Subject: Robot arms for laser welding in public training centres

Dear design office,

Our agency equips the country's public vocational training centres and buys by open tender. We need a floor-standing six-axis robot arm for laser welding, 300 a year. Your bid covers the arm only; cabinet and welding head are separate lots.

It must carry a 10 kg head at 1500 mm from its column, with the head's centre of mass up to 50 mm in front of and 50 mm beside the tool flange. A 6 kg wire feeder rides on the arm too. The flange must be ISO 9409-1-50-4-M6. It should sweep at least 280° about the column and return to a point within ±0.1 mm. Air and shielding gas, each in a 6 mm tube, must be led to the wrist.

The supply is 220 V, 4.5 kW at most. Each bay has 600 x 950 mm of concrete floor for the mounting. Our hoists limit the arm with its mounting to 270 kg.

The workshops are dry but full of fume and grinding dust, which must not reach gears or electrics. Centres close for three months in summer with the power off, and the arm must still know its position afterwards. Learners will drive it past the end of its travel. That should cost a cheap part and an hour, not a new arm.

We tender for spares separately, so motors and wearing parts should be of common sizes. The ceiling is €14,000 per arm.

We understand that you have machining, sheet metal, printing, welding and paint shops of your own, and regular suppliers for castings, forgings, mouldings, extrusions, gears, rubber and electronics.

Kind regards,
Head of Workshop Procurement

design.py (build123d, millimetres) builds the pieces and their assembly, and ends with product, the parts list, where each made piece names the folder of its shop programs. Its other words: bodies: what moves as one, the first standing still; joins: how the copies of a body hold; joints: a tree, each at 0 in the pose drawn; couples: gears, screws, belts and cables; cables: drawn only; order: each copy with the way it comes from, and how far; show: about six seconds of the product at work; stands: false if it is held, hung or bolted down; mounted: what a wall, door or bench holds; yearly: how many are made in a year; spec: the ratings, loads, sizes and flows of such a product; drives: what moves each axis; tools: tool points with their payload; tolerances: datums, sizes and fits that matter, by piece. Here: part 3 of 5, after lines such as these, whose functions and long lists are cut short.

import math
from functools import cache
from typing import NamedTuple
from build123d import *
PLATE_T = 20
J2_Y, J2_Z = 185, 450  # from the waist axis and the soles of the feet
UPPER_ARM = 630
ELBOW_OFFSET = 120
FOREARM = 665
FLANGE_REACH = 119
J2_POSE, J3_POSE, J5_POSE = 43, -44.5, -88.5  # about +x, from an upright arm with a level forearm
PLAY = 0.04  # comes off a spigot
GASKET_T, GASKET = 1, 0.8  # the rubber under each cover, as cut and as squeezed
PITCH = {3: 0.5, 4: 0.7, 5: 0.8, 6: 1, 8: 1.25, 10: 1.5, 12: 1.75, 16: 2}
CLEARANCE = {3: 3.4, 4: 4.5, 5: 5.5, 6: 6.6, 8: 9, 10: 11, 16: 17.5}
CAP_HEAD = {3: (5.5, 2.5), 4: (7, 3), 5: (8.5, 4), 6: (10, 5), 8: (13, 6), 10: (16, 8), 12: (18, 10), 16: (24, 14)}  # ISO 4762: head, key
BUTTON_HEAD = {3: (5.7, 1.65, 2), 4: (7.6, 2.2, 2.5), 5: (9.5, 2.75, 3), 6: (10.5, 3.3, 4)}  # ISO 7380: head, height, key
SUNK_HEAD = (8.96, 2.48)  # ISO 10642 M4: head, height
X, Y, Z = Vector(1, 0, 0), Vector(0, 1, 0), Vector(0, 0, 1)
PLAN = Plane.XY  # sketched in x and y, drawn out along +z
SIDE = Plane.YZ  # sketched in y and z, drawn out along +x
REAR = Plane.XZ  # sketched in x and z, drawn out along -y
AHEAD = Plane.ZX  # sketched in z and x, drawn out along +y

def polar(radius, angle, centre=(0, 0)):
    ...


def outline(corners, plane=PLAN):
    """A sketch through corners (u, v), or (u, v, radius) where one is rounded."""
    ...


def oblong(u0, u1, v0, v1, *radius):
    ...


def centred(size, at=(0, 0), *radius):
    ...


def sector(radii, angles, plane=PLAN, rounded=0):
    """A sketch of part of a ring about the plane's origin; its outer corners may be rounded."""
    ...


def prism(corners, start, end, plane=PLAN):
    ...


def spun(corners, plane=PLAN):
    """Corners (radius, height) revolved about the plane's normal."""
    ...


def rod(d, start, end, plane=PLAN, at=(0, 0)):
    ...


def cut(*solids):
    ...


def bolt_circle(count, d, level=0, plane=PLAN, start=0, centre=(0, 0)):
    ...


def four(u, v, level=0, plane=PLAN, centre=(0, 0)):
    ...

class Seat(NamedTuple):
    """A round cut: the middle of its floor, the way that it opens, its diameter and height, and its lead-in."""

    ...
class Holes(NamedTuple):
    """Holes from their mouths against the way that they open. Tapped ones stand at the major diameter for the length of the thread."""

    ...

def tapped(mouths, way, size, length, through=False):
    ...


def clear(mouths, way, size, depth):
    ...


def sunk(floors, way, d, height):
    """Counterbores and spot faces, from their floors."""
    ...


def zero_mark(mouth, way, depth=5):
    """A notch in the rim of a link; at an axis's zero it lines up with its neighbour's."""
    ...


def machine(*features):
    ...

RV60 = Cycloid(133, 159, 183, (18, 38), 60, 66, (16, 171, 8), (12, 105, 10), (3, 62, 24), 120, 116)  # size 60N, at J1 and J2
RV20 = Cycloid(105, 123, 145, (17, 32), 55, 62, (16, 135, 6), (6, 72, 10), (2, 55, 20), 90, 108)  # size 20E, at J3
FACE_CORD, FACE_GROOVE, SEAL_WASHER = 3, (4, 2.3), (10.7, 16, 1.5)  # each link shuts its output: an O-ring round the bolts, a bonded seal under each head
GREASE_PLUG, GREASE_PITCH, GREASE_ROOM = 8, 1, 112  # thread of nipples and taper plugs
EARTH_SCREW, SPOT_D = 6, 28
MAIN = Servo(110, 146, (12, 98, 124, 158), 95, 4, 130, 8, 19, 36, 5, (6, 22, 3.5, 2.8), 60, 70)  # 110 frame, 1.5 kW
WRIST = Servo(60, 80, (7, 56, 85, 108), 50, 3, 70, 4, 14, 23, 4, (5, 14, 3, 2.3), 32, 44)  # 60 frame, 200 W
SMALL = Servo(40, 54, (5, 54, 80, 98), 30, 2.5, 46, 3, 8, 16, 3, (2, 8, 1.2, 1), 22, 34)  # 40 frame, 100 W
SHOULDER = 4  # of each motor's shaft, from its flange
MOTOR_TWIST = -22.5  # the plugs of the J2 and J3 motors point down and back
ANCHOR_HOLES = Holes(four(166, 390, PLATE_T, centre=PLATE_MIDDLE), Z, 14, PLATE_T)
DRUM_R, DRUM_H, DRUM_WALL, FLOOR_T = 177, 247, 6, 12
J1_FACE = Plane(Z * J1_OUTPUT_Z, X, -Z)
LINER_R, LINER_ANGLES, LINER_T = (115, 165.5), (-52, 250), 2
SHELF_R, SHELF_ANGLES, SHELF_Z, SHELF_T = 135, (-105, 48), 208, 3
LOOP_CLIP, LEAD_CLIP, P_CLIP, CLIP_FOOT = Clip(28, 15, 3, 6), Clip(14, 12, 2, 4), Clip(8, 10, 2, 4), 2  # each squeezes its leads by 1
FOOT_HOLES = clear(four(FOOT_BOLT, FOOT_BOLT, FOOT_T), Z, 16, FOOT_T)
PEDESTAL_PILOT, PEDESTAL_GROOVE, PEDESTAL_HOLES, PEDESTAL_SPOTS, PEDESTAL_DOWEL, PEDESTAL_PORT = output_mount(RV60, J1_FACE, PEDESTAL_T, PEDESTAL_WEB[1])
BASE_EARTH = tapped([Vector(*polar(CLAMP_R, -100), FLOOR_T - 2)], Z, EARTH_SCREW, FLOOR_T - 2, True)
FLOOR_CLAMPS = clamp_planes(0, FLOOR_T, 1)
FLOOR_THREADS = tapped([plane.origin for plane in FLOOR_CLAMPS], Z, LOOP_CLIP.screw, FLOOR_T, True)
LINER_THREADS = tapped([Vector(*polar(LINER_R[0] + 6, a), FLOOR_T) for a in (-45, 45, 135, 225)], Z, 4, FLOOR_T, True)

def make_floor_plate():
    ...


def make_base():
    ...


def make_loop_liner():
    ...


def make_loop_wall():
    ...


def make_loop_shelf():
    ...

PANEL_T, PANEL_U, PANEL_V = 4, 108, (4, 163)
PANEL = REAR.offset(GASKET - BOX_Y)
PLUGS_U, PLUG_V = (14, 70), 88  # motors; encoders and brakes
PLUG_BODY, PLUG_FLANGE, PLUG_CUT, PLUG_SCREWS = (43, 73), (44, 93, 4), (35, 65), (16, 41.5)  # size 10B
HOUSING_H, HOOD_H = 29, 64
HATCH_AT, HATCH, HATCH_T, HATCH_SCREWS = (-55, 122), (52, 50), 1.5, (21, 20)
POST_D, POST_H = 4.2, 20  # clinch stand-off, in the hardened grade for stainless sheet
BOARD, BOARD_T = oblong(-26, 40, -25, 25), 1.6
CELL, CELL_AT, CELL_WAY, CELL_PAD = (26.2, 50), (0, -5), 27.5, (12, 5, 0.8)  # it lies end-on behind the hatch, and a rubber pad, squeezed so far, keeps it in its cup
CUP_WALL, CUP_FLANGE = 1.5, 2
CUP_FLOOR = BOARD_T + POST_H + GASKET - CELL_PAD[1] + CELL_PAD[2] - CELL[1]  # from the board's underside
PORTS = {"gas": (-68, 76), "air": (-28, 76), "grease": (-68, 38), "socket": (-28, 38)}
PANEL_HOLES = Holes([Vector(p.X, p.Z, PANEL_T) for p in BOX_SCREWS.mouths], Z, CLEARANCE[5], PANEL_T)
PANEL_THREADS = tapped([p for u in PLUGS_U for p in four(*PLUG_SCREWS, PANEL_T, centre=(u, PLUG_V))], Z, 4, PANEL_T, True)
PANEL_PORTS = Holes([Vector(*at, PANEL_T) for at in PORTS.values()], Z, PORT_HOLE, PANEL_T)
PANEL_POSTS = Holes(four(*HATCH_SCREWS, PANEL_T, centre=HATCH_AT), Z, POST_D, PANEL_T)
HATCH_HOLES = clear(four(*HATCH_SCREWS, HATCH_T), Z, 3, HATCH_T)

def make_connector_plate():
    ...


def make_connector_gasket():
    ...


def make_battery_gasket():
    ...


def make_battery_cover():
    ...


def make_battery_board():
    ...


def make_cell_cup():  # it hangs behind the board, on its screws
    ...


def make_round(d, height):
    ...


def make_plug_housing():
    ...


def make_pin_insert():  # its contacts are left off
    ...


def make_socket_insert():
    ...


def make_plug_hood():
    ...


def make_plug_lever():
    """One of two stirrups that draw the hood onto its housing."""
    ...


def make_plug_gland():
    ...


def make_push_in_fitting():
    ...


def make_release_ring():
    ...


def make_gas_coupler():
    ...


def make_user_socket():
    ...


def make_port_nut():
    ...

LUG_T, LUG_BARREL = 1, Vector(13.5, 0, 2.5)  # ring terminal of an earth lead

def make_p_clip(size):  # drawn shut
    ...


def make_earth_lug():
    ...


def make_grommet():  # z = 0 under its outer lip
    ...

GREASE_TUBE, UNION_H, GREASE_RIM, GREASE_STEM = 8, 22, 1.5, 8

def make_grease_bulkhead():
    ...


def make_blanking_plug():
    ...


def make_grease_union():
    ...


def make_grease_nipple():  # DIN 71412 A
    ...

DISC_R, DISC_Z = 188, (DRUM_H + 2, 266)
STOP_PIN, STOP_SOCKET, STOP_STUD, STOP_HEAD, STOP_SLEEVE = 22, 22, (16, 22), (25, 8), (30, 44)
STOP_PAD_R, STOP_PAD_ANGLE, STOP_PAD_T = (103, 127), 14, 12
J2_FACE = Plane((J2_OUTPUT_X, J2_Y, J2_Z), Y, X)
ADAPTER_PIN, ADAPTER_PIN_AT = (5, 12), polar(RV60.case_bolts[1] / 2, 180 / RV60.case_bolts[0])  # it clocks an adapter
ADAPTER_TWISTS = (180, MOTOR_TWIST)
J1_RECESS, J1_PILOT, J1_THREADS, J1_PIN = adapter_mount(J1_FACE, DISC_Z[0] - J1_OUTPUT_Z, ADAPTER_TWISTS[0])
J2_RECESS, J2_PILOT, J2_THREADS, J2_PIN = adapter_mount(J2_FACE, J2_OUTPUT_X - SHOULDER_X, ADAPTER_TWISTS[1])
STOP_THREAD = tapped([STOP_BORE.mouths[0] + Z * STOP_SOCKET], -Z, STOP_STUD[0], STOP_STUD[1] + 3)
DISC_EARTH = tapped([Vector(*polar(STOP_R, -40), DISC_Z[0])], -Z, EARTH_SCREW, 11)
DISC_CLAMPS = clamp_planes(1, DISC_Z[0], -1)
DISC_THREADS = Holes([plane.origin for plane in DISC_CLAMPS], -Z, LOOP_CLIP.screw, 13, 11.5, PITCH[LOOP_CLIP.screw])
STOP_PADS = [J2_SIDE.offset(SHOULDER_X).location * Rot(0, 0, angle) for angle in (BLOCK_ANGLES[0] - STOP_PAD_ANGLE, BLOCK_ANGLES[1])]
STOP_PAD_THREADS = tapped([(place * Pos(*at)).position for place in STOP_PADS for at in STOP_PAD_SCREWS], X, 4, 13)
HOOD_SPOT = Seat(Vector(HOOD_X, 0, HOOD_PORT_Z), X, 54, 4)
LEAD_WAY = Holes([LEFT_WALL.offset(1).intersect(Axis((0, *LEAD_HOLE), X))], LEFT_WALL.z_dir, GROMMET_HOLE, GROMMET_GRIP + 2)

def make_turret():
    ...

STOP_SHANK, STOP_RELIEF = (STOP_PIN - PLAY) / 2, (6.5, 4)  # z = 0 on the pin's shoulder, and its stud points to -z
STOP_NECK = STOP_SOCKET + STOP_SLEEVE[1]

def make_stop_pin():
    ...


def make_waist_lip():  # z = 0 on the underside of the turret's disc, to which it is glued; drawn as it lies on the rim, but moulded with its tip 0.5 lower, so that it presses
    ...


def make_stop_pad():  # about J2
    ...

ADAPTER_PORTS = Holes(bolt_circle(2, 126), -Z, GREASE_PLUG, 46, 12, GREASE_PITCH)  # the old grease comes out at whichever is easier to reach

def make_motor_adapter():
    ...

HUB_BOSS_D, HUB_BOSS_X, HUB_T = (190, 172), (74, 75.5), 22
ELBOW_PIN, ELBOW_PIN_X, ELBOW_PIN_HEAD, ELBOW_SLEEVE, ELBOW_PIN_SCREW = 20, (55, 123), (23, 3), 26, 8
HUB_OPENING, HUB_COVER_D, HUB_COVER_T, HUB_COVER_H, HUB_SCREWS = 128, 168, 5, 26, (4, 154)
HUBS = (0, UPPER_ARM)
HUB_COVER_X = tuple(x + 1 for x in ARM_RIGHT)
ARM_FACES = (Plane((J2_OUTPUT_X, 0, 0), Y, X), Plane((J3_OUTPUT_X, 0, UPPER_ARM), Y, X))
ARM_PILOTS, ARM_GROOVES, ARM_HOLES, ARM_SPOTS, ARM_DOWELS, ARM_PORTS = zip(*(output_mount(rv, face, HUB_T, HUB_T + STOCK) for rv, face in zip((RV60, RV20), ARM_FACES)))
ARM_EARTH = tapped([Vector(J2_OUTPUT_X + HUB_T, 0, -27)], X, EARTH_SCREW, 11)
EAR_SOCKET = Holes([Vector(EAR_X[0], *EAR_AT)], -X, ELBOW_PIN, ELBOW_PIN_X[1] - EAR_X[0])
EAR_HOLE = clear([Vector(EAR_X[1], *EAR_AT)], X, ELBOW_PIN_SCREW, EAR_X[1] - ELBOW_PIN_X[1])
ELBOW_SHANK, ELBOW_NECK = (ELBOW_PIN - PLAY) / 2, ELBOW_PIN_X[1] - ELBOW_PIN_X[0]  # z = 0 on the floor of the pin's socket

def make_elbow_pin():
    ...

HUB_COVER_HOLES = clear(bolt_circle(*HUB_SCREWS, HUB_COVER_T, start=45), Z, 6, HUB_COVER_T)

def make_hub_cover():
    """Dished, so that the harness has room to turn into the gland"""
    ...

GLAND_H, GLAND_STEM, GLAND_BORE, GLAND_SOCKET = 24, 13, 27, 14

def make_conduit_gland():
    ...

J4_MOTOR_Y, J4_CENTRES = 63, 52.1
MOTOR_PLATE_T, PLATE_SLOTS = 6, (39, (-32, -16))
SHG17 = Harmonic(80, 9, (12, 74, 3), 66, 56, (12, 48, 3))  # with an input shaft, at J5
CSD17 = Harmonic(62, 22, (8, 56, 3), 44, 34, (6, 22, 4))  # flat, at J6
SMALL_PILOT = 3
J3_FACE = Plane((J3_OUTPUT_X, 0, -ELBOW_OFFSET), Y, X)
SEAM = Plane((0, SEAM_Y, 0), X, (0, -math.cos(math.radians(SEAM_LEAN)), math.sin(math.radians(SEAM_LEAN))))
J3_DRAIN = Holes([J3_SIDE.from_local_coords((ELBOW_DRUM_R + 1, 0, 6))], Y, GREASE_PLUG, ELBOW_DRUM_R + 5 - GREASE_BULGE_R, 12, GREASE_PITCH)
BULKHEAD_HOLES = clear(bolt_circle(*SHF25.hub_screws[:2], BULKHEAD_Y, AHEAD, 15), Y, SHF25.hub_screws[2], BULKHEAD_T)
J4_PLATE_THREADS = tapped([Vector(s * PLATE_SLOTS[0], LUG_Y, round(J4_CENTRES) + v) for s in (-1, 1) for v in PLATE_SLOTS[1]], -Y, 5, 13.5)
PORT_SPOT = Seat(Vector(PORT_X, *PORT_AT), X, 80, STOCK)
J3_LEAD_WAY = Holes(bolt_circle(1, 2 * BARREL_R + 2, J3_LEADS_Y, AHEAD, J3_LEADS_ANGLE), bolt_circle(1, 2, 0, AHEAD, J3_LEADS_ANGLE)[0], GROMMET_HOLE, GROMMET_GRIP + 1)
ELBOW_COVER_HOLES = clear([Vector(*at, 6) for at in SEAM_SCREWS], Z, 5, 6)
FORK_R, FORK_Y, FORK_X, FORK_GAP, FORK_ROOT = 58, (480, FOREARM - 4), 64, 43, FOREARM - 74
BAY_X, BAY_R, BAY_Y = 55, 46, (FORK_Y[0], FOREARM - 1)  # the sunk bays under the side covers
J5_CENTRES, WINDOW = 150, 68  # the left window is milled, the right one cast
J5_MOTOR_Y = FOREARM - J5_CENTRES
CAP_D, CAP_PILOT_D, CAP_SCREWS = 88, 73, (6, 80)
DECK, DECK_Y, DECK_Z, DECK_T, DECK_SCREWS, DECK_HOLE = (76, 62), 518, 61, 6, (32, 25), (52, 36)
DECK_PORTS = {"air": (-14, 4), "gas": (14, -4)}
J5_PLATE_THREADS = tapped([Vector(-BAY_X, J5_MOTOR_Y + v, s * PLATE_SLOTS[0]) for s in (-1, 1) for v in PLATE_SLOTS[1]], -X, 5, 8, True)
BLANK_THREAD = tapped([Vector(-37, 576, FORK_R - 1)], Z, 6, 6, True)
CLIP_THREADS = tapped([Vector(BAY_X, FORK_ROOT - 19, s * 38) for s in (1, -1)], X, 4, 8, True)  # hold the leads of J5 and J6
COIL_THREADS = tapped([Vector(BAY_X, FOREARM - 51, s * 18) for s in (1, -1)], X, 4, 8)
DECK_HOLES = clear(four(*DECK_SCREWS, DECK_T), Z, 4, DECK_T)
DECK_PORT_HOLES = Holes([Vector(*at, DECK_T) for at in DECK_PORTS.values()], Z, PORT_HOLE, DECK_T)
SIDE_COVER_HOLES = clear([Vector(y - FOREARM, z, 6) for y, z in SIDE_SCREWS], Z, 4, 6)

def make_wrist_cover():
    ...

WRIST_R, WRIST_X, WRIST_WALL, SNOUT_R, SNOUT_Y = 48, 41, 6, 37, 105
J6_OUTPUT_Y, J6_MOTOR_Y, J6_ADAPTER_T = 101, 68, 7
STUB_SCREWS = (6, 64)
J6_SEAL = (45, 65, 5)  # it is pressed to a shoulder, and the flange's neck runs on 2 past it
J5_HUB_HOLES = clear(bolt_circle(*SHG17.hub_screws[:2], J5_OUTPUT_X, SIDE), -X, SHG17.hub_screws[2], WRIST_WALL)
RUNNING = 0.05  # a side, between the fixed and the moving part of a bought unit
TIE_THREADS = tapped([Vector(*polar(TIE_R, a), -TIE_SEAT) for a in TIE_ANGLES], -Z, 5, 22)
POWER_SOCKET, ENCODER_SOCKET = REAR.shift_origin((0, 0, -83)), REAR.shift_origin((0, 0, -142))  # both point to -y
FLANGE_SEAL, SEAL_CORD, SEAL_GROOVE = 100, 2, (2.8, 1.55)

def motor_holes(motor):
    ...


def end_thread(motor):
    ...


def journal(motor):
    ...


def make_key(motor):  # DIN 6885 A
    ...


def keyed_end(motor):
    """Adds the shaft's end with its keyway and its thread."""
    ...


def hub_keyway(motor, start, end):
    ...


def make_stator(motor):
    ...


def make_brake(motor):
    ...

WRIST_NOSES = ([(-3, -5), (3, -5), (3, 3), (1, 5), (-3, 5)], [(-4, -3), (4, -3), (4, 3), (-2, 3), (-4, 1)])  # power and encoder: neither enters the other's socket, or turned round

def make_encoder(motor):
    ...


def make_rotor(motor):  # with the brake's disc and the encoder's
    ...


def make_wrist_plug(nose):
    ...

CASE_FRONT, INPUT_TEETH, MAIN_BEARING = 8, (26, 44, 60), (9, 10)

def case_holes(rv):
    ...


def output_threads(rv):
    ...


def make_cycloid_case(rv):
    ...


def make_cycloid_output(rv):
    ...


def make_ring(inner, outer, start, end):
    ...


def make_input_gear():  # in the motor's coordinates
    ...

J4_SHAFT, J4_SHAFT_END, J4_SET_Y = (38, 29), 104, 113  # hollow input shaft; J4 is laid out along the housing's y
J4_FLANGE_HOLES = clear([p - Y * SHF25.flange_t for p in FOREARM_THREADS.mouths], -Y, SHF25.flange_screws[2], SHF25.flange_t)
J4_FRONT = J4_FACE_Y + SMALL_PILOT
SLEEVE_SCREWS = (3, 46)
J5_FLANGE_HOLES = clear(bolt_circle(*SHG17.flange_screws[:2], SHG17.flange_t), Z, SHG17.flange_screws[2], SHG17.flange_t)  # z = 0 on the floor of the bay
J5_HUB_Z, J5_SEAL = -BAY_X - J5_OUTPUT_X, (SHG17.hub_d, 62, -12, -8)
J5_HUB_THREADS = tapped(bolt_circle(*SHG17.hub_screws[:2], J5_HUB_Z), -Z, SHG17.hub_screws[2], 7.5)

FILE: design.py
def make_j5_circular_spline():
    bore, pilot, rim = journal(WRIST) / 2 + RUNNING, (SHG17.pilot_d - PLAY) / 2, SHG17.flange_d / 2
    with BuildPart() as spline:
        add(spun([(rim, 0), (rim, SHG17.flange_t), (14, SHG17.flange_t), (14, 3), (bore, 3), (bore, 0.5), (22, 0.5), (22, -8), (J5_SEAL[1] / 2, -8), (J5_SEAL[1] / 2, -12), (pilot - 0.5, -12), (pilot, -11.5), (pilot, 0)]))
        machine(J5_FLANGE_HOLES)
    return spline.part


def make_j5_flexspline():
    hub = (SHG17.hub_d - PLAY) / 2
    with BuildPart() as spline:
        add(spun([(0, J5_HUB_Z), (hub - 0.5, J5_HUB_Z), (hub, J5_HUB_Z + 0.5), (hub, -8.1), (21.8, -8.1), (21.8, 0), (21.2, 0), (21.2, -15), (0, -15)]))
        machine(J5_HUB_THREADS)
    return spline.part


def make_j5_wave_generator():
    with BuildPart() as shaft:
        add([rod(journal(WRIST), -14, SHOULDER), rod(42, -7, -0.5)])
        keyed_end(WRIST)
    return shaft.part


J6_CASE_TOP, J6_OUTPUT = J6_ADAPTER_T + CSD17.flange_t, J6_OUTPUT_Y - J6_MOTOR_Y  # z = 0 on the J6 motor's flange
J6_CASE_STEP, J6_PIN = J6_CASE_TOP - 3, (4, 10, 13.5)  # the pin's diameter, length and radius from the axis
J6_CASE_HOLES = clear(bolt_circle(*CSD17.flange_screws[:2], J6_CASE_STEP, start=22.5), Z, CSD17.flange_screws[2], J6_CASE_STEP)
J6_HUB_THREADS = tapped(bolt_circle(*CSD17.hub_screws[:2], J6_OUTPUT, start=30), Z, CSD17.hub_screws[2], 7.5)
J6_HUB_PIN = Holes([Vector(J6_PIN[2], 0, J6_OUTPUT)], Z, J6_PIN[0], J6_PIN[1] / 2)


def make_j6_circular_spline():
    rim, hub, race = (CSD17.flange_d - PLAY) / 2, CSD17.hub_d / 2 + RUNNING, CSD17.pilot_d / 2 + RUNNING
    with BuildPart() as spline:
        add(spun([(rim - 0.5, J6_ADAPTER_T), (rim, J6_ADAPTER_T + 0.5), (rim, J6_CASE_STEP), (24.5, J6_CASE_STEP), (24.5, J6_CASE_TOP), (hub, J6_CASE_TOP), (hub, J6_CASE_STEP), (race, J6_CASE_STEP), (race, J6_ADAPTER_T)]))
        machine(J6_CASE_HOLES)
    return spline.part


def make_j6_flexspline():
    hub, race = (CSD17.hub_d - PLAY) / 2, CSD17.pilot_d / 2
    with BuildPart() as spline:
        add(spun([(0, J6_OUTPUT), (hub - 0.4, J6_OUTPUT), (hub, J6_OUTPUT - 0.4), (hub, J6_CASE_TOP - 3.1), (race, J6_CASE_TOP - 3.1), (race, J6_ADAPTER_T + 1), (race - 0.7, J6_ADAPTER_T + 1), (race - 0.7, 22), (0, 22)]))
        machine(J6_HUB_THREADS, J6_HUB_PIN)
    return spline.part


def make_j6_wave_generator():
    bore, end = SMALL.shaft_d / 2, SMALL.shaft_l
    with BuildPart() as cam:
        add(spun([(bore, SHOULDER + 0.5), (8, SHOULDER + 0.5), (8, 11.5), (21.1, 11.5), (21.1, end + 2), (1.7, end + 2), (1.7, end), (bore, end)]))
        cut(hub_keyway(SMALL, SHOULDER, end))
    return cam.part


# ---------------------------------------------------------------- belt drives of J4 and J5, 5M x 9
BELT_PITCH, BELT_W, BELT_BACK, PITCH_LINE = 5, 9, 1.7, 0.57
GROOVE_R, GROOVE_DEPTH, GROOVE_FLARE, TOOTH_TIP = 1.6, 2.2, 7, 0.5  # the HTD 5M groove: round bottom, flared flanks, rounded tips
PULLEY_TEETH, J4_PULLEY_TEETH, TEETH_W = 20, 28, 11
PULLEY_END, PULLEY_HUB, PULLEY_RIM, RIM_THICK = 26, 24, 36, 2
J4_PULLEY_Y = J4_MOTOR_Y + PULLEY_END - TEETH_W
J4_PULLEY_HUB, J4_PULLEY_L = 50, 44
J4_SET_THREADS = [tapped([Vector(*polar(J4_PULLEY_HUB / 2, a), J4_SET_Y - J4_PULLEY_Y)], Vector(*polar(1, a)), 5, 7, True) for a in (0, 90)]
CAP_SPIGOT = 2.5


def tip_radius(teeth):
    return teeth * BELT_PITCH / (2 * math.pi) - PITCH_LINE


def groove_radius(teeth):
    """Of the middles of the grooves' round bottoms."""
    return tip_radius(teeth) - GROOVE_DEPTH + GROOVE_R


def toothed(teeth, level):
    """The section of a pulley's teeth."""
    with BuildSketch() as groove:
        with BuildLine():
            roots = [polar(GROOVE_R, side * (90 + GROOVE_FLARE)) for side in (1, -1)]
            ThreePointArc(roots[0], (-GROOVE_R, 0), roots[1])
            Polyline(roots[1], polar(2, -GROOVE_FLARE, roots[1]), polar(2, GROOVE_FLARE, roots[0]), roots[0])
        make_face()
    with BuildSketch(PLAN.offset(level)) as section:
        Circle(tip_radius(teeth))
        with PolarLocations(groove_radius(teeth), teeth):
            add(groove.sketch, mode=Mode.SUBTRACT)
        fillet(section.vertices().sort_by_distance((0, 0, 0))[-2 * teeth:], TOOTH_TIP)
    return section.sketch


def make_pulley():  # in the motor's coordinates
    teeth = PULLEY_END - TEETH_W
    with BuildPart() as pulley:
        add([rod(PULLEY_HUB, SHOULDER, teeth), rod(PULLEY_RIM, teeth - RIM_THICK, teeth)])
        extrude(toothed(PULLEY_TEETH, teeth), TEETH_W)
        machine(Seat(Z * PULLEY_END, -Z, WRIST.shaft_d, PULLEY_END - SHOULDER, 0.4))
        cut(hub_keyway(WRIST, SHOULDER, PULLEY_END))
    return pulley.part


def make_pulley_cap():
    spigot, hole = WRIST.shaft_d / 2 - 0.05, CLEARANCE[WRIST.end_screw] / 2
    with BuildPart() as cap:
        add(spun([(hole, -CAP_SPIGOT), (spigot - 0.3, -CAP_SPIGOT), (spigot, 0.3 - CAP_SPIGOT), (spigot, 0), (PULLEY_RIM / 2, 0), (PULLEY_RIM / 2, RIM_THICK), (SUNK_HEAD[0] / 2, RIM_THICK), (hole, RIM_THICK - SUNK_HEAD[0] / 2 + hole)]))
    return cap.part


def make_j4_pulley():
    floor = J4_SHAFT_END - J4_PULLEY_Y
    with BuildPart() as pulley:
        extrude(toothed(J4_PULLEY_TEETH, 0), TEETH_W)
        add(rod(J4_PULLEY_HUB, TEETH_W, J4_PULLEY_L))
        cut(rod(J4_SHAFT[1], 0, floor))
        machine(Seat(Z * floor, Z, J4_SHAFT[0], J4_PULLEY_L - floor, 0.5), *J4_SET_THREADS)
    return pulley.part


def belt_loop(first, second, centres, level):
    lean = math.degrees(math.asin((first - second) / centres))
    with BuildSketch(PLAN.offset(level)) as loop:
        with BuildLine():
            near = ThreePointArc(polar(first, 180 - lean), (0, -first), polar(first, lean))
            far = ThreePointArc(polar(second, lean, (0, centres)), (0, centres + second), polar(second, 180 - lean, (0, centres)))
            Line(near @ 1, far @ 0)
            Line(far @ 1, near @ 0)
        make_face()
    return loop.sketch


def make_belt(teeth, centres):
    """Its back, from the motor's pulley along +y; its teeth are left off"""
    radii, level = (tip_radius(PULLEY_TEETH), tip_radius(teeth)), PULLEY_END - (TEETH_W + BELT_W) / 2
    with BuildPart() as belt:
        extrude(belt_loop(*(r + BELT_BACK for r in radii), centres, level), BELT_W, dir=Z)
        extrude(belt_loop(*radii, centres, level), BELT_W, dir=Z, mode=Mode.SUBTRACT)
    return belt.part


MOTOR_PLATE = [(-45, -40, 3), (45, -40, 3), (45, -8, 3), (31, -4, 3), (31, 31, 5), (-31, 31, 5), (-31, -4, 3), (-45, -8, 3)]
SLOT_TRAVEL = 4
PLATE_SLOT_PLACES = [(s * PLATE_SLOTS[0], v) for s in (-1, 1) for v in PLATE_SLOTS[1]]
MOTOR_PLATE_THREADS = tapped(bolt_circle(4, WRIST.circle, MOTOR_PLATE_T, start=45), Z, WRIST.screw, MOTOR_PLATE_T, True)


def make_motor_plate():
    with BuildPart() as plate:
        extrude(outline(MOTOR_PLATE), MOTOR_PLATE_T)
        with BuildSketch():
            Circle(WRIST.pilot_d / 2 + 0.1)
            with Locations(PLATE_SLOT_PLACES):
                SlotCenterToCenter(SLOT_TRAVEL, CLEARANCE[5], rotation=90)
        extrude(amount=MOTOR_PLATE_T, mode=Mode.SUBTRACT)
        machine(MOTOR_PLATE_THREADS)
    return plate.part


# A bracket on the lower screws of the J4 motor's plate screens the belt. Its upper clip holds the wrist's leads on the axis of J4, its lower one those of J3 away from the belt.
BRACKET_T, BRACKET_HALF, BRACKET_REAR, BRACKET_GAP, BRACKET_EAR = 2, 36, 30, 12, (32, 46, 13, 28)  # the ears' inner and outer x, and their lower and upper z
BRACKET_Z, BRACKET_NOTCH = -LEAD_CLIP.ring().Z, 52
CLIP_NUT = (7, 5)  # ISO 10511 M4
BRACKET_HOLES = clear([p - Y * (MOTOR_PLATE_T + BRACKET_T) for p in J4_PLATE_THREADS.mouths[::2]], -Y, 5, BRACKET_T)
BRACKET_CLIP_HOLE = clear([Vector(-LEAD_CLIP.ring().Y, BRACKET_REAR + 8, BRACKET_Z)], Z, LEAD_CLIP.screw, BRACKET_T)


def bracket_upright():
    """The right one of its two uprights, in x and z, from its outer edge over the ear to its inner edge."""
    inner, outer, shoulder, top = BRACKET_EAR
    return [(BRACKET_HALF, 8, 3), (outer, shoulder, 3), (outer, top, 3), (inner, top, 3), (inner, shoulder, 2), (BRACKET_GAP, shoulder, 3)]


def make_lead_bracket():  # in the housing's coordinates
    back, under, top = J4_MOTOR_Y - BRACKET_T, BRACKET_Z - BRACKET_T, BRACKET_EAR[3]
    with BuildPart() as bracket:
        add(prism([(BRACKET_REAR, under), (J4_MOTOR_Y, under, 2 * BRACKET_T), (J4_MOTOR_Y, top), (back, top), (back, BRACKET_Z, BRACKET_T), (BRACKET_REAR, BRACKET_Z)], -50, 50, SIDE))
        half = [(BRACKET_HALF, under), *bracket_upright(), (BRACKET_GAP, BRACKET_Z)]
        add(prism(half + [(-x, *rest) for x, *rest in half[::-1]], -J4_MOTOR_Y, -BRACKET_REAR, REAR), mode=Mode.INTERSECT)
        fillet(bracket.edges().filter_by(Axis.Z).group_by(Axis.Y)[0], 3)
        cut(prism(oblong(-BRACKET_GAP, BRACKET_GAP, BRACKET_NOTCH, J4_MOTOR_Y + 5, 3), under, top))
        machine(BRACKET_HOLES, BRACKET_CLIP_HOLE)
    return bracket.part


# ---------------------------------------------------------------- turned parts of forearm and wrist
SLEEVE, SLEEVE_L, SLEEVE_FLANGE = (24, 20), 108, (54, 3)
SLEEVE_HOLES = clear(bolt_circle(*SLEEVE_SCREWS, SLEEVE_FLANGE[1]), Z, 3, SLEEVE_FLANGE[1])
SLEEVE_PROFILE = [(SLEEVE[1] / 2 + 1, -SLEEVE_L), (SLEEVE[0] / 2, -SLEEVE_L), (SLEEVE[0] / 2, 0), (SLEEVE_FLANGE[0] / 2, 0), (SLEEVE_FLANGE[0] / 2, SLEEVE_FLANGE[1]),
                  (SLEEVE[1] / 2 + 1, SLEEVE_FLANGE[1]), (SLEEVE[1] / 2, SLEEVE_FLANGE[1] - 1), (SLEEVE[1] / 2, 1 - SLEEVE_L)]


def make_cable_sleeve():
    with BuildPart() as sleeve:
        add(spun(SLEEVE_PROFILE))
        machine(SLEEVE_HOLES)
    return sleeve.part


BEARING, BEARING_X, STUB_FLANGE, STUB_WAY = (25, 37, 7), 53, (71, 4), 19  # 6805
STUB_SHOULDER, STUB_JOURNAL, STUB_SEAL = BEARING_X - WRIST_X, BEARING[0] + 0.01, (28, BEARING[1], 4)  # the middle of k6
STUB_NOSE, STUB_SLOT, STUB_CATCH = (24, 22), (6, 2), 25  # a slot across its nose drives the coil's hub, whose barbs catch in its counterbore
STUB_HOLES = clear(bolt_circle(*STUB_SCREWS, STUB_FLANGE[1], start=30), Z, 3, STUB_FLANGE[1])
STUB_OUTSIDE = [(SHG17.hub_d / 2 - 0.5, -SMALL_PILOT), ((SHG17.hub_d - PLAY) / 2, 0.5 - SMALL_PILOT), ((SHG17.hub_d - PLAY) / 2, 0), (STUB_FLANGE[0] / 2, 0), (STUB_FLANGE[0] / 2, STUB_FLANGE[1]),
                (STUB_SEAL[0] / 2, STUB_FLANGE[1]), (STUB_SEAL[0] / 2, STUB_SHOULDER - 0.3), (STUB_SEAL[0] / 2 - 0.3, STUB_SHOULDER), (STUB_JOURNAL / 2, STUB_SHOULDER), (STUB_JOURNAL / 2, STUB_SHOULDER + BEARING[2]),
                (STUB_NOSE[0] / 2, STUB_SHOULDER + BEARING[2] + 1), (STUB_NOSE[0] / 2, STUB_NOSE[1] - 0.5), (STUB_NOSE[0] / 2 - 0.5, STUB_NOSE[1])]
STUB_INSIDE = [(STUB_WAY / 2 + 0.7, STUB_NOSE[1]), (STUB_WAY / 2, STUB_NOSE[1] - 0.7), (STUB_WAY / 2, 0), (STUB_CATCH / 2, 0), (STUB_CATCH / 2, -SMALL_PILOT)]


def make_stub_shaft():
    with BuildPart() as stub:
        add(spun(STUB_OUTSIDE + STUB_INSIDE))
        cut(prism(centred((STUB_SLOT[0], 2 * STUB_NOSE[0])), STUB_NOSE[1] - STUB_SLOT[1], STUB_NOSE[1]))
        machine(STUB_HOLES)
    return stub.part


# The leads of J6 cross J5 like a clock spring. Their cores lie side by side in two ribbons, the outer 405 and the inner 386 long, between the wall of a case on the forearm and the drum of a hub on the stub shaft.
# J5's 230 degrees wind them from 1.9 to 2.55 turns, never tighter than 13 times their thickness, and they are still slack where the wrist meets the fork. Both ends are potted with silicone in slots, so nothing beyond them flexes.
RIBBON_T, RIBBON_X = 1.5, 69.5
COIL_R, COIL_X, COIL_WALL = (19, 39), (63.2, 74.5), 1.5  # drum and wall; underside and rim of the case
COIL_TAIL, COIL_TURN, COIL_WELL, COIL_END = (20, 40), 6.5, 13, 350  # the case's slot, from J5; the bend of the hub's slot, the well that it ends in, and where it leaves the drum
COIL_PLAY, COIL_TUBE, COIL_BARB = 0.3, 15, 0.5
COIL_FLOOR = COIL_X[0] + COIL_WALL
COIL_HOLES = clear([Vector(p.Y - FOREARM, p.Z, COIL_FLOOR - BAY_X) for p in COIL_THREADS.mouths], Z, 4, COIL_FLOOR - BAY_X)
COIL_PIVOT = COIL_R[0] + RIBBON_T - COIL_TURN  # the middle of the slot's bend, from the axis
COIL_SWEEP = 180 - math.degrees(math.acos(COIL_TURN / COIL_PIVOT))  # it turns until it points at the axis


def make_coil_case():  # x runs along the forearm from J5, and z = 0 is the floor of the bay
    (low, high), floor, wall = (x - BAY_X for x in COIL_X), COIL_FLOOR - BAY_X, COIL_R[1]
    with BuildPart() as case:
        add(rod(2 * (wall + COIL_WALL), low, high))
        add(prism([(-COIL_TAIL[1], -wall - COIL_WALL), (0, -wall - COIL_WALL), (0, 8 - wall), (-COIL_TAIL[1], 8 - wall, 2)], low, high))
        for hole in COIL_HOLES.mouths:
            add([rod(12, 0, floor, at=(hole.X, hole.Y)), prism(oblong(hole.X, 0, hole.Y - 6, hole.Y + 6), low, floor)])
        add(prism(oblong(COIL_HOLES.mouths[0].X + 5, 0, COIL_HOLES.mouths[1].Y - 6, COIL_HOLES.mouths[0].Y + 6), low, floor + 4))
        cut(rod(2 * wall, floor, high), rod(2 * (COIL_R[0] + 2 * COIL_PLAY), low, floor))
        cut(prism([(-COIL_TAIL[1], -wall), (0, -wall), (0, 10 - wall), (-COIL_TAIL[0], 10 - wall), (-COIL_TAIL[0], 2 * RIBBON_T - wall, 1.5), (-COIL_TAIL[1], 2 * RIBBON_T - wall)], floor, high))
        machine(COIL_HOLES)
    return case.part


def make_coil_hub():  # in the stub shaft's coordinates; its tube lines that shaft
    (low, high), floor = (x - WRIST_X for x in COIL_X), COIL_FLOOR - WRIST_X
    tube, bore, barb, rim = (STUB_WAY - COIL_PLAY) / 2, COIL_TUBE / 2, STUB_WAY / 2 + COIL_BARB, high + 2 * COIL_PLAY
    with BuildPart() as hub:
        add(spun([(bore, -SMALL_PILOT, 1), (tube - 0.3, -SMALL_PILOT), (barb, -0.6), (barb, 0), (tube, 0), (tube, low), (COIL_R[0], low), (COIL_R[0], rim), (COIL_R[1] + COIL_WALL, rim),
                  (COIL_R[1] + COIL_WALL, rim + COIL_WALL), (COIL_WELL, rim + COIL_WALL), (COIL_WELL, floor), (bore, floor, 4)]))
        add(spun(oblong(tube - 0.5, STUB_NOSE[0] / 2, STUB_NOSE[1] - STUB_SLOT[1] + COIL_PLAY, low)) & prism(centred((STUB_SLOT[0] - COIL_PLAY, 2 * STUB_NOSE[0])), 0, low))
        cut(*(prism(centred((1.5, 2 * STUB_WAY)), -SMALL_PILOT, 14).rotate(Axis.Z, angle) for angle in (45, 135)))
        bend = Plane((*polar(COIL_PIVOT, COIL_END), floor))
        extrude(sector((COIL_TURN - RIBBON_T, COIL_TURN + RIBBON_T), (COIL_END, COIL_END + COIL_SWEEP + 10), bend), rim + COIL_WALL - floor, dir=Z, mode=Mode.SUBTRACT)
    return hub.part


CAP_FLANGE_T, CAP_H, CAP_PILOT_L, CAP_NOSE, BEARING_FLOAT = 4, 7.5, 4, (44, 7), 0.5
CAP_PLAY = 0.2  # lets the bearing centre its cap before the screws are tightened
CAP_FLOOR = BEARING_X + BEARING[2] + BEARING_FLOAT - BAY_X
CAP_HOLES = clear(bolt_circle(*CAP_SCREWS, CAP_FLANGE_T), Z, 3, CAP_FLANGE_T)
CAP_OUTSIDE = [(CAP_NOSE[0] / 2, -CAP_NOSE[1]), (CAP_NOSE[0] / 2, -CAP_PILOT_L), (CAP_PILOT_D / 2 - 0.5, -CAP_PILOT_L), ((CAP_PILOT_D - CAP_PLAY) / 2, 0.5 - CAP_PILOT_L), ((CAP_PILOT_D - CAP_PLAY) / 2, 0),
               (CAP_D / 2, 0), (CAP_D / 2, CAP_FLANGE_T), (28, CAP_FLANGE_T), (24, CAP_H)]
CAP_INSIDE = [(17, CAP_H), (17, CAP_FLOOR), (BEARING[1] / 2, CAP_FLOOR), (BEARING[1] / 2, 0.5 - CAP_NOSE[1]), (BEARING[1] / 2 + 0.5, -CAP_NOSE[1])]


def make_bearing_cap():
    with BuildPart() as cap:
        add(spun(CAP_OUTSIDE + CAP_INSIDE))
        machine(CAP_HOLES)
    return cap.part


J6_ADAPTER_HOLES = clear(bolt_circle(*CSD17.flange_screws[:2], J6_ADAPTER_T, start=22.5), Z, CSD17.flange_screws[2], J6_ADAPTER_T)
J6_ADAPTER_THREADS = Holes(bolt_circle(4, SMALL.circle, start=45), -Z, SMALL.screw, 4.6, 3.8, PITCH[SMALL.screw])  # blind, to keep the grease in
J6_CORD, J6_GROOVE, J6_RINGS = 1, (1.5, 0.75), (SMALL.pilot_d, 46)  # O-rings toward the motor and the reducer
J6_ADAPTER_OUTSIDE = [(CSD17.flange_d / 2 - 0.7, 0), ((CSD17.flange_d - PLAY) / 2, 0.7), ((CSD17.flange_d - PLAY) / 2, J6_ADAPTER_T)]
J6_ADAPTER_INSIDE = [(SMALL.pilot_d / 2, J6_ADAPTER_T), (SMALL.pilot_d / 2, J6_GROOVE[1]), (SMALL.pilot_d / 2 + J6_GROOVE[0], J6_GROOVE[1]), (SMALL.pilot_d / 2 + J6_GROOVE[0], 0)]


def make_j6_adapter():
    with BuildPart() as adapter:
        add(spun(J6_ADAPTER_OUTSIDE + J6_ADAPTER_INSIDE))
        cut(spun(oblong(J6_RINGS[1] / 2 - 0.25, J6_RINGS[1] / 2 - 0.25 + J6_GROOVE[0], J6_ADAPTER_T - J6_GROOVE[1], J6_ADAPTER_T)))
        machine(J6_ADAPTER_HOLES, J6_ADAPTER_THREADS)
    return adapter.part


# The tool flange's face is z = 0: ISO 9409-1-50-4-M6, with its 63 h8 spigot, 31.5 H7 recess and 6 H7 pin hole
TOOL_D, TOOL_SPIGOT, TOOL_RECESS, TOOL_CIRCLE, TOOL_NECK = 68, (63, 6), (31.5, 6), 50, J6_SEAL[0]
TOOL_SEAT, TOOL_BACK = J6_OUTPUT_Y - FLANGE_REACH, SNOUT_Y + 1 - FLANGE_REACH
TOOL_THREADS = tapped(bolt_circle(4, TOOL_CIRCLE, start=45), Z, 6, 8)  # blind, short of the seal's track
TOOL_PIN = Holes(bolt_circle(1, TOOL_CIRCLE), Z, 6, 7)
TOOL_DOWEL = Holes([Vector(J6_PIN[2], 0, -TOOL_RECESS[1])], Z, J6_PIN[0], -TOOL_RECESS[1] - TOOL_SEAT)
TOOL_MARK = zero_mark(Vector(TOOL_D / 2, 0, TOOL_BACK), -Z)
TOOL_HOLES = clear(bolt_circle(*CSD17.hub_screws[:2], TOOL_SEAT + 4, start=30), Z, CSD17.hub_screws[2], 4)
TOOL_SINKS = sunk(TOOL_HOLES.mouths, Z, 7.5, -TOOL_RECESS[1] - TOOL_SEAT - 4)
TOOL_OUTSIDE = [(TOOL_NECK / 2 - 0.5, TOOL_SEAT - SMALL_PILOT), (TOOL_NECK / 2, TOOL_SEAT - SMALL_PILOT + 0.5), (TOOL_NECK / 2, TOOL_BACK), (TOOL_D / 2 - 0.5, TOOL_BACK), (TOOL_D / 2, TOOL_BACK + 0.5), (TOOL_D / 2, -TOOL_SPIGOT[1] - 0.5), (TOOL_D / 2 - 0.5, -TOOL_SPIGOT[1]), (TOOL_SPIGOT[0] / 2, -TOOL_SPIGOT[1]), (TOOL_SPIGOT[0] / 2, -0.5), (TOOL_SPIGOT[0] / 2 - 0.5, 0)]
TOOL_FRONT = [(TOOL_RECESS[0] / 2 + 0.5, 0), (TOOL_RECESS[0] / 2, -0.5), (TOOL_RECESS[0] / 2, -TOOL_RECESS[1]), (6, -TOOL_RECESS[1])]
TOOL_REAR = [(6, TOOL_SEAT), (CSD17.hub_d / 2, TOOL_SEAT), (CSD17.hub_d / 2, TOOL_SEAT - SMALL_PILOT + 0.4), (CSD17.hub_d / 2 + 0.4, TOOL_SEAT - SMALL_PILOT)]


def make_tool_flange():
    with BuildPart() as flange:
        add(spun(TOOL_OUTSIDE + TOOL_FRONT + TOOL_REAR))
        machine(TOOL_THREADS, TOOL_PIN, TOOL_DOWEL, TOOL_HOLES, TOOL_SINKS, TOOL_MARK)
    return flange.part


# ---------------------------------------------------------------- standard parts
def hexagon(across, start, end):
    return prism([polar(across / math.sqrt(3), 60 * k) for k in range(6)], start, end)


@cache
def make_screw(standard, size, length):
    r = size / 2
    tip = [(0, -length), (r - 0.4, -length), (r, 0.4 - length)]
    with BuildPart() as screw:
        if standard == "ISO4762":
            head, key = CAP_HEAD[size]
            add(spun([*tip, (r, 0), (head / 2, 0), (head / 2, 0.9 * size), (head / 2 - 0.1 * size, size), (0, size)]))
            cut(hexagon(key, 0.45 * size, size))
        elif standard == "ISO7380":
            head, height, key = BUTTON_HEAD[size]
            add(spun([*tip, (r, 0), (head / 2, 0), (head / 2, 0.15 * height), (0.4 * head, 0.7 * height, 0.3 * size), (0.23 * head, height), (0, height)]))
            cut(hexagon(key, 0.3 * height, height))
        elif standard == "ISO10642":
            add(spun([*tip, (r, -SUNK_HEAD[1]), (SUNK_HEAD[0] / 2, 0), (0, 0)]))
            cut(hexagon(2.5, -1.8, 0))
        else:
            add(spun([*tip, (r, 0), (0, 0)]))
            cut(hexagon(r, -0.4 * length, 0))
    return screw.part


def make_pin(d, length):
    with BuildPart() as pin:
        add(spun([(0, 0), (0.4 * d, 0), (d / 2, 0.1 * d), (d / 2, length - 0.1 * d), (0.4 * d, length), (0, length)]))
    return pin.part


def make_o_ring(bore, cord=SEAL_CORD):
    with BuildPart() as ring:
        Torus((bore + cord) / 2, cord / 2)
    return ring.part


ANCHOR, ANCHOR_WASHER, ANCHOR_NUT = (12, 42), (13, 24, 2.5), (18, 10.8)


def make_anchor():  # only what stands above the floor
    with BuildPart() as anchor:
        add(spun([(0, 0), (ANCHOR[0] / 2, 0), (ANCHOR[0] / 2, ANCHOR[1] - 1), (ANCHOR[0] / 2 - 1, ANCHOR[1]), (0, ANCHOR[1])]))
    return anchor.part


def make_anchor_nut():
    flats, height = ANCHOR_NUT
    with BuildPart() as nut:
        add(hexagon(flats, 0, height))
        add(spun([(ANCHOR[0] / 2, 0), (flats / 2, 0), (flats / 2 + 2, 1.2), (flats / 2 + 2, height - 1.2), (flats / 2, height), (ANCHOR[0] / 2, height)]), mode=Mode.INTERSECT)
    return nut.part


# ---------------------------------------------------------------- where the links and drives stand
FLOOR = Location()
BASE = Pos(0, 0, PLATE_T)
ARM = BASE * Pos(0, J2_Y, J2_Z) * Rot(J2_POSE, 0, 0)
ELBOW = ARM * Pos(0, 0, UPPER_ARM) * Rot(J3_POSE, 0, 0) * Pos(0, 0, ELBOW_OFFSET)
HAND = ELBOW * Pos(0, FOREARM, 0) * Rot(J5_POSE, 0, 0)
TOOL = HAND * AHEAD.offset(FLANGE_REACH).location

CASES = (BASE * J1_FACE.location, BASE * J2_FACE.location, ELBOW * J3_FACE.location)
OUTPUTS = (CASES[0], *(ARM * face.location for face in ARM_FACES))
CYCLOIDS = (RV60, RV60, RV20)
MAIN_MOTORS = [case * Pos(0, 0, -rv.motor_face) * Rot(0, 0, twist) for case, rv, twist in zip(CASES, CYCLOIDS, (*ADAPTER_TWISTS, MOTOR_TWIST))]
J4_MOTOR = ELBOW * Plane((0, J4_MOTOR_Y, J4_CENTRES), -X, Y).location
J5_MOTOR = ELBOW * Plane((-BAY_X, J5_MOTOR_Y, 0), Z, -X).location
J6_MOTOR = HAND * AHEAD.offset(J6_MOTOR_Y).location
J5_INPUT = J5_MOTOR * Pos(0, J5_CENTRES, 0)
J4_DOWN = J4_MOTOR * Rot(0, 0, 180)  # its leads and its belt go down
WRIST_MOTORS = (J4_DOWN, J5_MOTOR)
PULLEYS = (*WRIST_MOTORS, J5_INPUT)
J4_PULLEY = ELBOW * AHEAD.offset(J4_PULLEY_Y).location
STUB = HAND * SIDE.offset(WRIST_X).location
CAP = ELBOW * Plane((BAY_X, FOREARM, 0), Y, X).location
SLEEVE_AT = ELBOW * AHEAD.offset(J4_FRONT).location
ON_GASKET, UNDER_GASKET = Pos(0, 0, GASKET), Pos(0, 0, -GASKET)
IN_FACE_GROOVE = Pos(0, 0, FACE_GROOVE[1] - FACE_CORD / 2)
DECK_AT = ELBOW * Pos(0, DECK_Y, DECK_Z) * ON_GASKET
ELBOW_COVER = ELBOW * SEAM.location * ON_GASKET
SIDE_COVERS = [ELBOW * Plane((side * FORK_X, FOREARM, 0), Y, X * side).location * ON_GASKET for side in (-1, 1)]
HUB_COVERS = [ARM * Plane((x, 0, z), Y, X).location * ON_GASKET for x, z in zip(HUB_COVER_X, HUBS)]
GLANDS = [BASE * Plane(HOOD_SPOT.at, Y, X).location, *(cover * Pos(0, 0, HUB_COVER_H) for cover in HUB_COVERS), ELBOW * Plane(PORT_SPOT.at, Y, X).location]


def conduit(start, end, *bends):
    """Place and corners of a conduit between two glands that point to +x; bends are the x of each one's corner, its share of the way across, and its radius."""
    first, last = ((gland * Pos(0, 0, GLAND_H - GLAND_SOCKET)).position for gland in (start, end))
    across = Vector(0, last.Y - first.Y, last.Z - first.Z)
    corners = [(first.X, 0), *((x, share * across.length, radius) for x, share, radius in bends), (last.X, across.length)]
    return Plane((0, first.Y, first.Z), X, X.cross(across)).location, corners


# The glands on the hub covers swivel on the axes of J2 and J3, so each conduit keeps its shape, and the harness twists along it.
CONDUITS = [conduit(*GLANDS[:2], (336, 0, 50), (262, 1, 48)), conduit(*GLANDS[2:], (302, 0, 90), (306, 0.8, 72), (165, 1, 240))]
PANEL_AT = BASE * PANEL.location
HATCH_COVER = PANEL_AT * Pos(*HATCH_AT, PANEL_T) * ON_GASKET
BOARD_AT = PANEL_AT * Pos(*HATCH_AT, PANEL_T - POST_H - BOARD_T)
PLUGS = [PANEL_AT * Pos(u, PLUG_V, PANEL_T) for u in PLUGS_U]
INSERTS = [PLUGS[0] * Pos(0, 0, HOUSING_H), PLUGS[1] * Pos(0, 0, HOUSING_H) * Rot(0, 180, 0)]
PANEL_FITTINGS = {name: PANEL_AT * Pos(*at, PANEL_T) for name, at in PORTS.items()}
DECK_FITTINGS = {name: DECK_AT * Pos(*at, DECK_T) for name, at in DECK_PORTS.items()}
PORT_NUTS = PANEL_PORTS.places(PANEL_AT, None) + DECK_PORT_HOLES.places(DECK_AT, None)
CLAMPS = [[BASE * plane.location for plane in planes] for planes in (FLOOR_CLAMPS, DISC_CLAMPS)]
P_CLIPS = [ELBOW * Plane(mouth, Y * way, X).location for mouth, way in zip(CLIP_THREADS.mouths, (-1, 1))]
LEAD_CLIPS = [ELBOW * Plane(BRACKET_CLIP_HOLE.mouths[0] - Z * drop, -Y, way).location for drop, way in ((0, Z), (BRACKET_T, -Z))]
STOP_AT = STOP_THREAD.places(BASE)[0]
ELBOW_PIN_AT = EAR_SOCKET.places(ARM, -EAR_SOCKET.depth)[0]
EARTH_LUGS = [BASE * Plane(BASE_EARTH.mouths[0], (1, -1, 0), Z).location, BASE * Plane(DISC_EARTH.mouths[0], X, -Z).location, ARM * Plane(ARM_EARTH.mouths[0], Y, X).location]
GROMMETS = [frame * Plane(way.mouths[0] + way.way * lift, way.way.cross(side), way.way).location for frame, way, lift, side in ((BASE, LEAD_WAY, -1, Y), (ELBOW, J3_LEAD_WAY, -0.2, Y))]

J3_PLUG_AT = MAIN_MOTORS[2] * Pos(POWER_SOCKET.origin) * Rot(0, -90, 0) * Pos(-POWER_SOCKET.origin)  # its elbow is set to the rear


class Screws(NamedTuple):
    body: str
    standard: str
    size: int
    length: float
    places: list


def cap_screws(body, size, length, places):
    return Screws(body, "ISO4762", size, length, places)


MOTOR_BODIES, OUTPUT_BODIES = ("turret", "turret", "elbow"), ("frame", "upper arm", "upper arm")
SCREWS = {
    "Foot bolt": cap_screws("frame", 16, 35, FOOT_HOLES.places(BASE)),
    "Base clamp screw": Screws("frame", "ISO7380", 6, 12, FLOOR_THREADS.places(BASE, CLIP_FOOT)),
    "Turret clamp screw, thread lock": Screws("turret", "ISO7380", 6, 12, DISC_THREADS.places(BASE, CLIP_FOOT)),
    "Liner screw": Screws("frame", "ISO7380", 4, 10, LINER_THREADS.places(BASE, LINER_T)),
    "Stop pad screw, thread lock": Screws("turret", "ISO10642", 4, 20, STOP_PAD_THREADS.places(BASE, STOP_PAD_T)),
    "Elbow pin screw, thread lock": cap_screws("upper arm", ELBOW_PIN_SCREW, 20, EAR_HOLE.places(ARM)),
    "Clip screw": Screws("forearm", "ISO7380", 4, 10, CLIP_THREADS.places(ELBOW, CLIP_FOOT)),
    "Connector plate screw": Screws("frame", "ISO7380", 5, 12, PANEL_HOLES.places(PANEL_AT)),
    "Plug screw": cap_screws("frame", 4, 8, PANEL_THREADS.places(PANEL_AT, PLUG_FLANGE[2])),
    "Battery cover screw": Screws("frame", "ISO7380", 3, 8, HATCH_HOLES.places(HATCH_COVER)),
    "Board screw": Screws("frame", "ISO7380", 3, 8, Holes(four(*HATCH_SCREWS), -Z, 3, 0).places(BOARD_AT, CUP_FLANGE)),
    "Lower hub cover screw": Screws("upper arm", "ISO7380", 6, 12, HUB_COVER_HOLES.places(HUB_COVERS[0])),
    "Upper hub cover screw": Screws("upper arm", "ISO7380", 6, 12, HUB_COVER_HOLES.places(HUB_COVERS[1])),
    "Elbow cover screw": cap_screws("elbow", 5, 16, ELBOW_COVER_HOLES.places(ELBOW_COVER)),
    "J3 drain plug": Screws("elbow", "DIN906", GREASE_PLUG, 8, J3_DRAIN.places(ELBOW, -1.5)),
    "J4 hub screw": cap_screws("elbow", 4, 20, BULKHEAD_HOLES.places(ELBOW, None)),
    "J4 flange screw": cap_screws("forearm", 4, 20, J4_FLANGE_HOLES.places(ELBOW)),
    "J4 set screw, thread lock": Screws("J4 input", "ISO4026", 5, 6, [place for thread in J4_SET_THREADS for place in thread.places(J4_PULLEY, -0.5)]),
    "J4 motor screw": cap_screws("elbow", 4, 12, motor_holes(WRIST).places(J4_MOTOR, None)),
    "J4 plate screw, thread lock": cap_screws("elbow", 5, 16, J4_PLATE_THREADS.places(ELBOW, MOTOR_PLATE_T)[1::2]),
    "Lead bracket screw, thread lock": cap_screws("elbow", 5, 20, BRACKET_HOLES.places(ELBOW)),
    "Lead clip screw": Screws("elbow", "ISO7380", LEAD_CLIP.screw, 16, BRACKET_CLIP_HOLE.places(ELBOW, CLIP_FOOT)),
    "Sleeve screw": cap_screws("forearm", 3, 8, SLEEVE_HOLES.places(SLEEVE_AT)),
    "J5 motor screw": cap_screws("forearm", 4, 12, motor_holes(WRIST).places(J5_MOTOR, None)),
    "J5 plate screw, thread lock": cap_screws("forearm", 5, 14, J5_PLATE_THREADS.places(ELBOW, MOTOR_PLATE_T)),
    "J5 flange screw": cap_screws("forearm", 3, 16, J5_FLANGE_HOLES.places(J5_INPUT)),
    "J5 hub screw": cap_screws("wrist", 3, 12, J5_HUB_HOLES.places(HAND, None)),
    "Stub shaft screw": cap_screws("wrist", 3, 10, STUB_HOLES.places(STUB)),
    "Bearing cap screw": cap_screws("forearm", 3, 10, CAP_HOLES.places(CAP)),
    "Coil case screw, thread lock": Screws("forearm", "ISO7380", 4, 16, COIL_HOLES.places(CAP)),
    "Left wrist cover screw": cap_screws("forearm", 4, 14, SIDE_COVER_HOLES.places(SIDE_COVERS[0])),
    "Right wrist cover screw": cap_screws("forearm", 4, 14, SIDE_COVER_HOLES.places(SIDE_COVERS[1])),
    "Fitting plate screw": cap_screws("forearm", 4, 14, DECK_HOLES.places(DECK_AT)),
    "Blanking screw": Screws("forearm", "ISO7380", 6, 6, BLANK_THREAD.places(ELBOW)),
    "J6 motor screw": cap_screws("wrist", 3, 8, motor_holes(SMALL).places(J6_MOTOR, None)),
    "J6 case screw": cap_screws("wrist", 3, 35, J6_CASE_HOLES.places(J6_MOTOR)),
    "J6 shaft screw, thread lock": cap_screws("J6 rotor", 3, 10, end_thread(SMALL).places(J6_MOTOR, 2)),
    "Tool flange screw, thread lock": cap_screws("flange", 4, 10, TOOL_HOLES.places(TOOL)),
}
for k, (rv, case, output, motor) in enumerate(zip(CYCLOIDS, CASES, OUTPUTS, MAIN_MOTORS)):
    SCREWS[f"J{k + 1} case bolt"] = cap_screws(MOTOR_BODIES[k], rv.case_bolts[2], 65 if rv is RV60 else 30, case_holes(rv).places(case))
    SCREWS[f"J{k + 1} output bolt"] = cap_screws(OUTPUT_BODIES[k], rv.output_bolts[2], 40, output_threads(rv).places(output, HUB_T + SEAL_WASHER[2]))
    SCREWS[f"J{k + 1} motor screw"] = cap_screws(MOTOR_BODIES[k], MAIN.screw, 25, motor_holes(MAIN).places(motor, None))
    SCREWS[f"J{k + 1} tie bolt"] = cap_screws(MOTOR_BODIES[k], 5, 20, TIE_THREADS.places(motor))
    SCREWS[f"J{k + 1} shaft screw, thread lock"] = cap_screws(f"J{k + 1} rotor", MAIN.end_screw, 35, end_thread(MAIN).places(motor, INPUT_TEETH[2] - MAIN.shaft_l))
for k, motor in enumerate(MAIN_MOTORS[:2]):
    SCREWS[f"J{k + 1} adapter plug"] = Screws("turret", "DIN906", GREASE_PLUG, 8, ADAPTER_PORTS.places(motor, -1))
for name, body, lug in zip(("Base", "Turret", "Arm"), ("frame", "turret", "upper arm"), EARTH_LUGS):
    SCREWS[f"{name} earth screw"] = cap_screws(body, EARTH_SCREW, 10, [lug * Pos(0, 0, LUG_T)])
for body, pulley in zip(("J4 rotor", "J5 rotor", "J5 input"), PULLEYS):
    SCREWS[f"{body} screw, thread lock"] = Screws(body, "ISO10642", WRIST.end_screw, 16, [pulley * Pos(0, 0, PULLEY_END + RIM_THICK)])


def screws(name):
    use = SCREWS[name]
    return [(place, make_screw(use.standard, use.size, use.length)) for place in use.places]


if __name__ == "__main__":
    adapter, hub_cover, wrist_cover, gland, clamp = make_motor_adapter(), make_hub_cover(), make_wrist_cover(), make_conduit_gland(), make_p_clip(LOOP_CLIP)
    pulley, pulley_cap, motor_plate, lever = make_pulley(), make_pulley_cap(), make_motor_plate(), make_plug_lever()
    wrist_power, wrist_encoder = (make_wrist_plug(nose) for nose in WRIST_NOSES)
    stator, brake, encoder, rotor, key = make_stator(MAIN), make_brake(MAIN), make_encoder(MAIN), make_rotor(MAIN), make_key(MAIN)
    big_case, big_output, input_gear = make_cycloid_case(RV60), make_cycloid_output(RV60), make_input_gear()
    seal_washer = make_ring(*SEAL_WASHER[:2], -SEAL_WASHER[2], 0)
    assembly = Compound(children=[
        FLOOR * make_floor_plate(),  # Floor plate-1
        *[place * make_anchor() for place in ANCHOR_HOLES.places(FLOOR, -PLATE_T)],  # Floor anchor
        *[place * make_ring(*ANCHOR_WASHER[:2], 0, ANCHOR_WASHER[2]) for place in ANCHOR_HOLES.places(FLOOR)],  # Anchor washer
        *[place * make_anchor_nut() for place in ANCHOR_HOLES.places(FLOOR, ANCHOR_WASHER[2])],  # Anchor nut
        BASE * make_base(),  # Base-1
        BASE * Pos(0, 0, FLOOR_T) * make_loop_liner(),  # Loop liner-1
        BASE * Pos(0, 0, FLOOR_T) * make_loop_wall(),  # Loop wall-1
        BASE * Pos(0, 0, SHELF_Z) * make_loop_shelf(),  # Loop shelf-1
        PANEL_AT * UNDER_GASKET * make_connector_gasket(),  # Connector gasket-1
        HATCH_COVER * UNDER_GASKET * make_battery_gasket(),  # Battery gasket-1
        PANEL_AT * make_connector_plate(),  # Connector plate-1
        HATCH_COVER * make_battery_cover(),  # Battery cover-1
        BOARD_AT * make_battery_board(),  # Battery board-1
        BOARD_AT * make_cell_cup(),  # Cell cup-1
        BOARD_AT * Pos(*CELL_AT, CUP_FLOOR) * make_round(*CELL),  # Cell-1
        HATCH_COVER * Pos(*CELL_AT) * Rot(180, 0, 0) * make_round(*CELL_PAD[:2]),  # Cell pad-1
        *[place * make_ring(3, POST_D, 0, POST_H) for place in Holes(PANEL_POSTS.mouths, -Z, POST_D, 0).places(PANEL_AT)],  # Stand-off
        PLUGS[0] * make_plug_housing(),  # Plug housing-1
        INSERTS[0] * make_pin_insert(),  # Plug insert-1
        INSERTS[0] * make_socket_insert(),  # Hood insert-1
        *[PLUGS[0] * Rot(0, 0, turn) * lever for turn in (0, 180)],  # Plug lever
        PLUGS[0] * make_plug_hood(),  # Plug hood-1
        PLUGS[0] * make_plug_gland(),  # Plug gland-1
        PLUGS[1] * make_plug_housing(),  # Signal plug housing-1
        INSERTS[1] * make_socket_insert(),  # Signal plug insert-1
        INSERTS[1] * make_pin_insert(),  # Signal hood insert-1
        *[PLUGS[1] * Rot(0, 0, turn) * lever for turn in (0, 180)],  # Signal plug lever
        PLUGS[1] * make_plug_hood(),  # Signal plug hood-1
        PLUGS[1] * make_plug_gland(),  # Signal plug gland-1
        *[place * make_push_in_fitting() for place in (PANEL_FITTINGS["air"], DECK_FITTINGS["air"])],  # Air fitting
        *[place * make_release_ring() for place in (PANEL_FITTINGS["air"], DECK_FITTINGS["air"])],  # Release ring
        *[place * make_gas_coupler() for place in (PANEL_FITTINGS["gas"], DECK_FITTINGS["gas"])],  # Gas coupler
        PANEL_FITTINGS["socket"] * make_user_socket(),  # User socket-1
        PANEL_FITTINGS["grease"] * make_grease_bulkhead(),  # Grease bulkhead-1
        PANEL_FITTINGS["grease"] * Pos(0, 0, GREASE_RIM) * make_blanking_plug(),  # Blanking plug-1
        PEDESTAL_PORT.places(BASE)[0] * make_grease_union(),  # Grease union-1
        *[port.places(ARM)[0] * make_grease_nipple() for port in ARM_PORTS],  # Grease nipple
        *[place * make_port_nut() for place in PORT_NUTS],  # Port nut
        *[place * clamp for places in CLAMPS for place in places],  # Harness clamp
        *[place * make_p_clip(P_CLIP) for place in P_CLIPS],  # P-clip
        BASE * make_turret(),  # Turret-1
        STOP_AT * make_stop_pin(),  # Stop pin-1
        STOP_AT * make_ring(2 * STOP_SHANK, STOP_SLEEVE[0], STOP_SOCKET, STOP_NECK),  # Stop sleeve-1
        BASE * Pos(0, 0, DISC_Z[0]) * make_waist_lip(),  # Waist lip-1
        *[BASE * place * make_stop_pad() for place in STOP_PADS],  # Stop pad
        *[place * make_earth_lug() for place in EARTH_LUGS],  # Earth lug
        *[place * make_grommet() for place in GROMMETS],  # Grommet
        ELBOW_PIN_AT * make_elbow_pin(),  # Elbow stop pin-1
        ELBOW_PIN_AT * make_ring(2 * ELBOW_SHANK, ELBOW_SLEEVE, EAR_SOCKET.depth, ELBOW_NECK),  # Elbow stop sleeve-1
        *[place * adapter for place in MAIN_MOTORS[:2]],  # Motor adapter
        *[holes.places(BASE, -holes.depth + 1)[0] * make_pin(*ADAPTER_PIN) for holes in (J1_PIN, J2_PIN)],  # Adapter pin
        CASES[0] * big_case,  # Size 60 reducer case-1
        OUTPUTS[0] * big_output,  # Size 60 reducer output-1
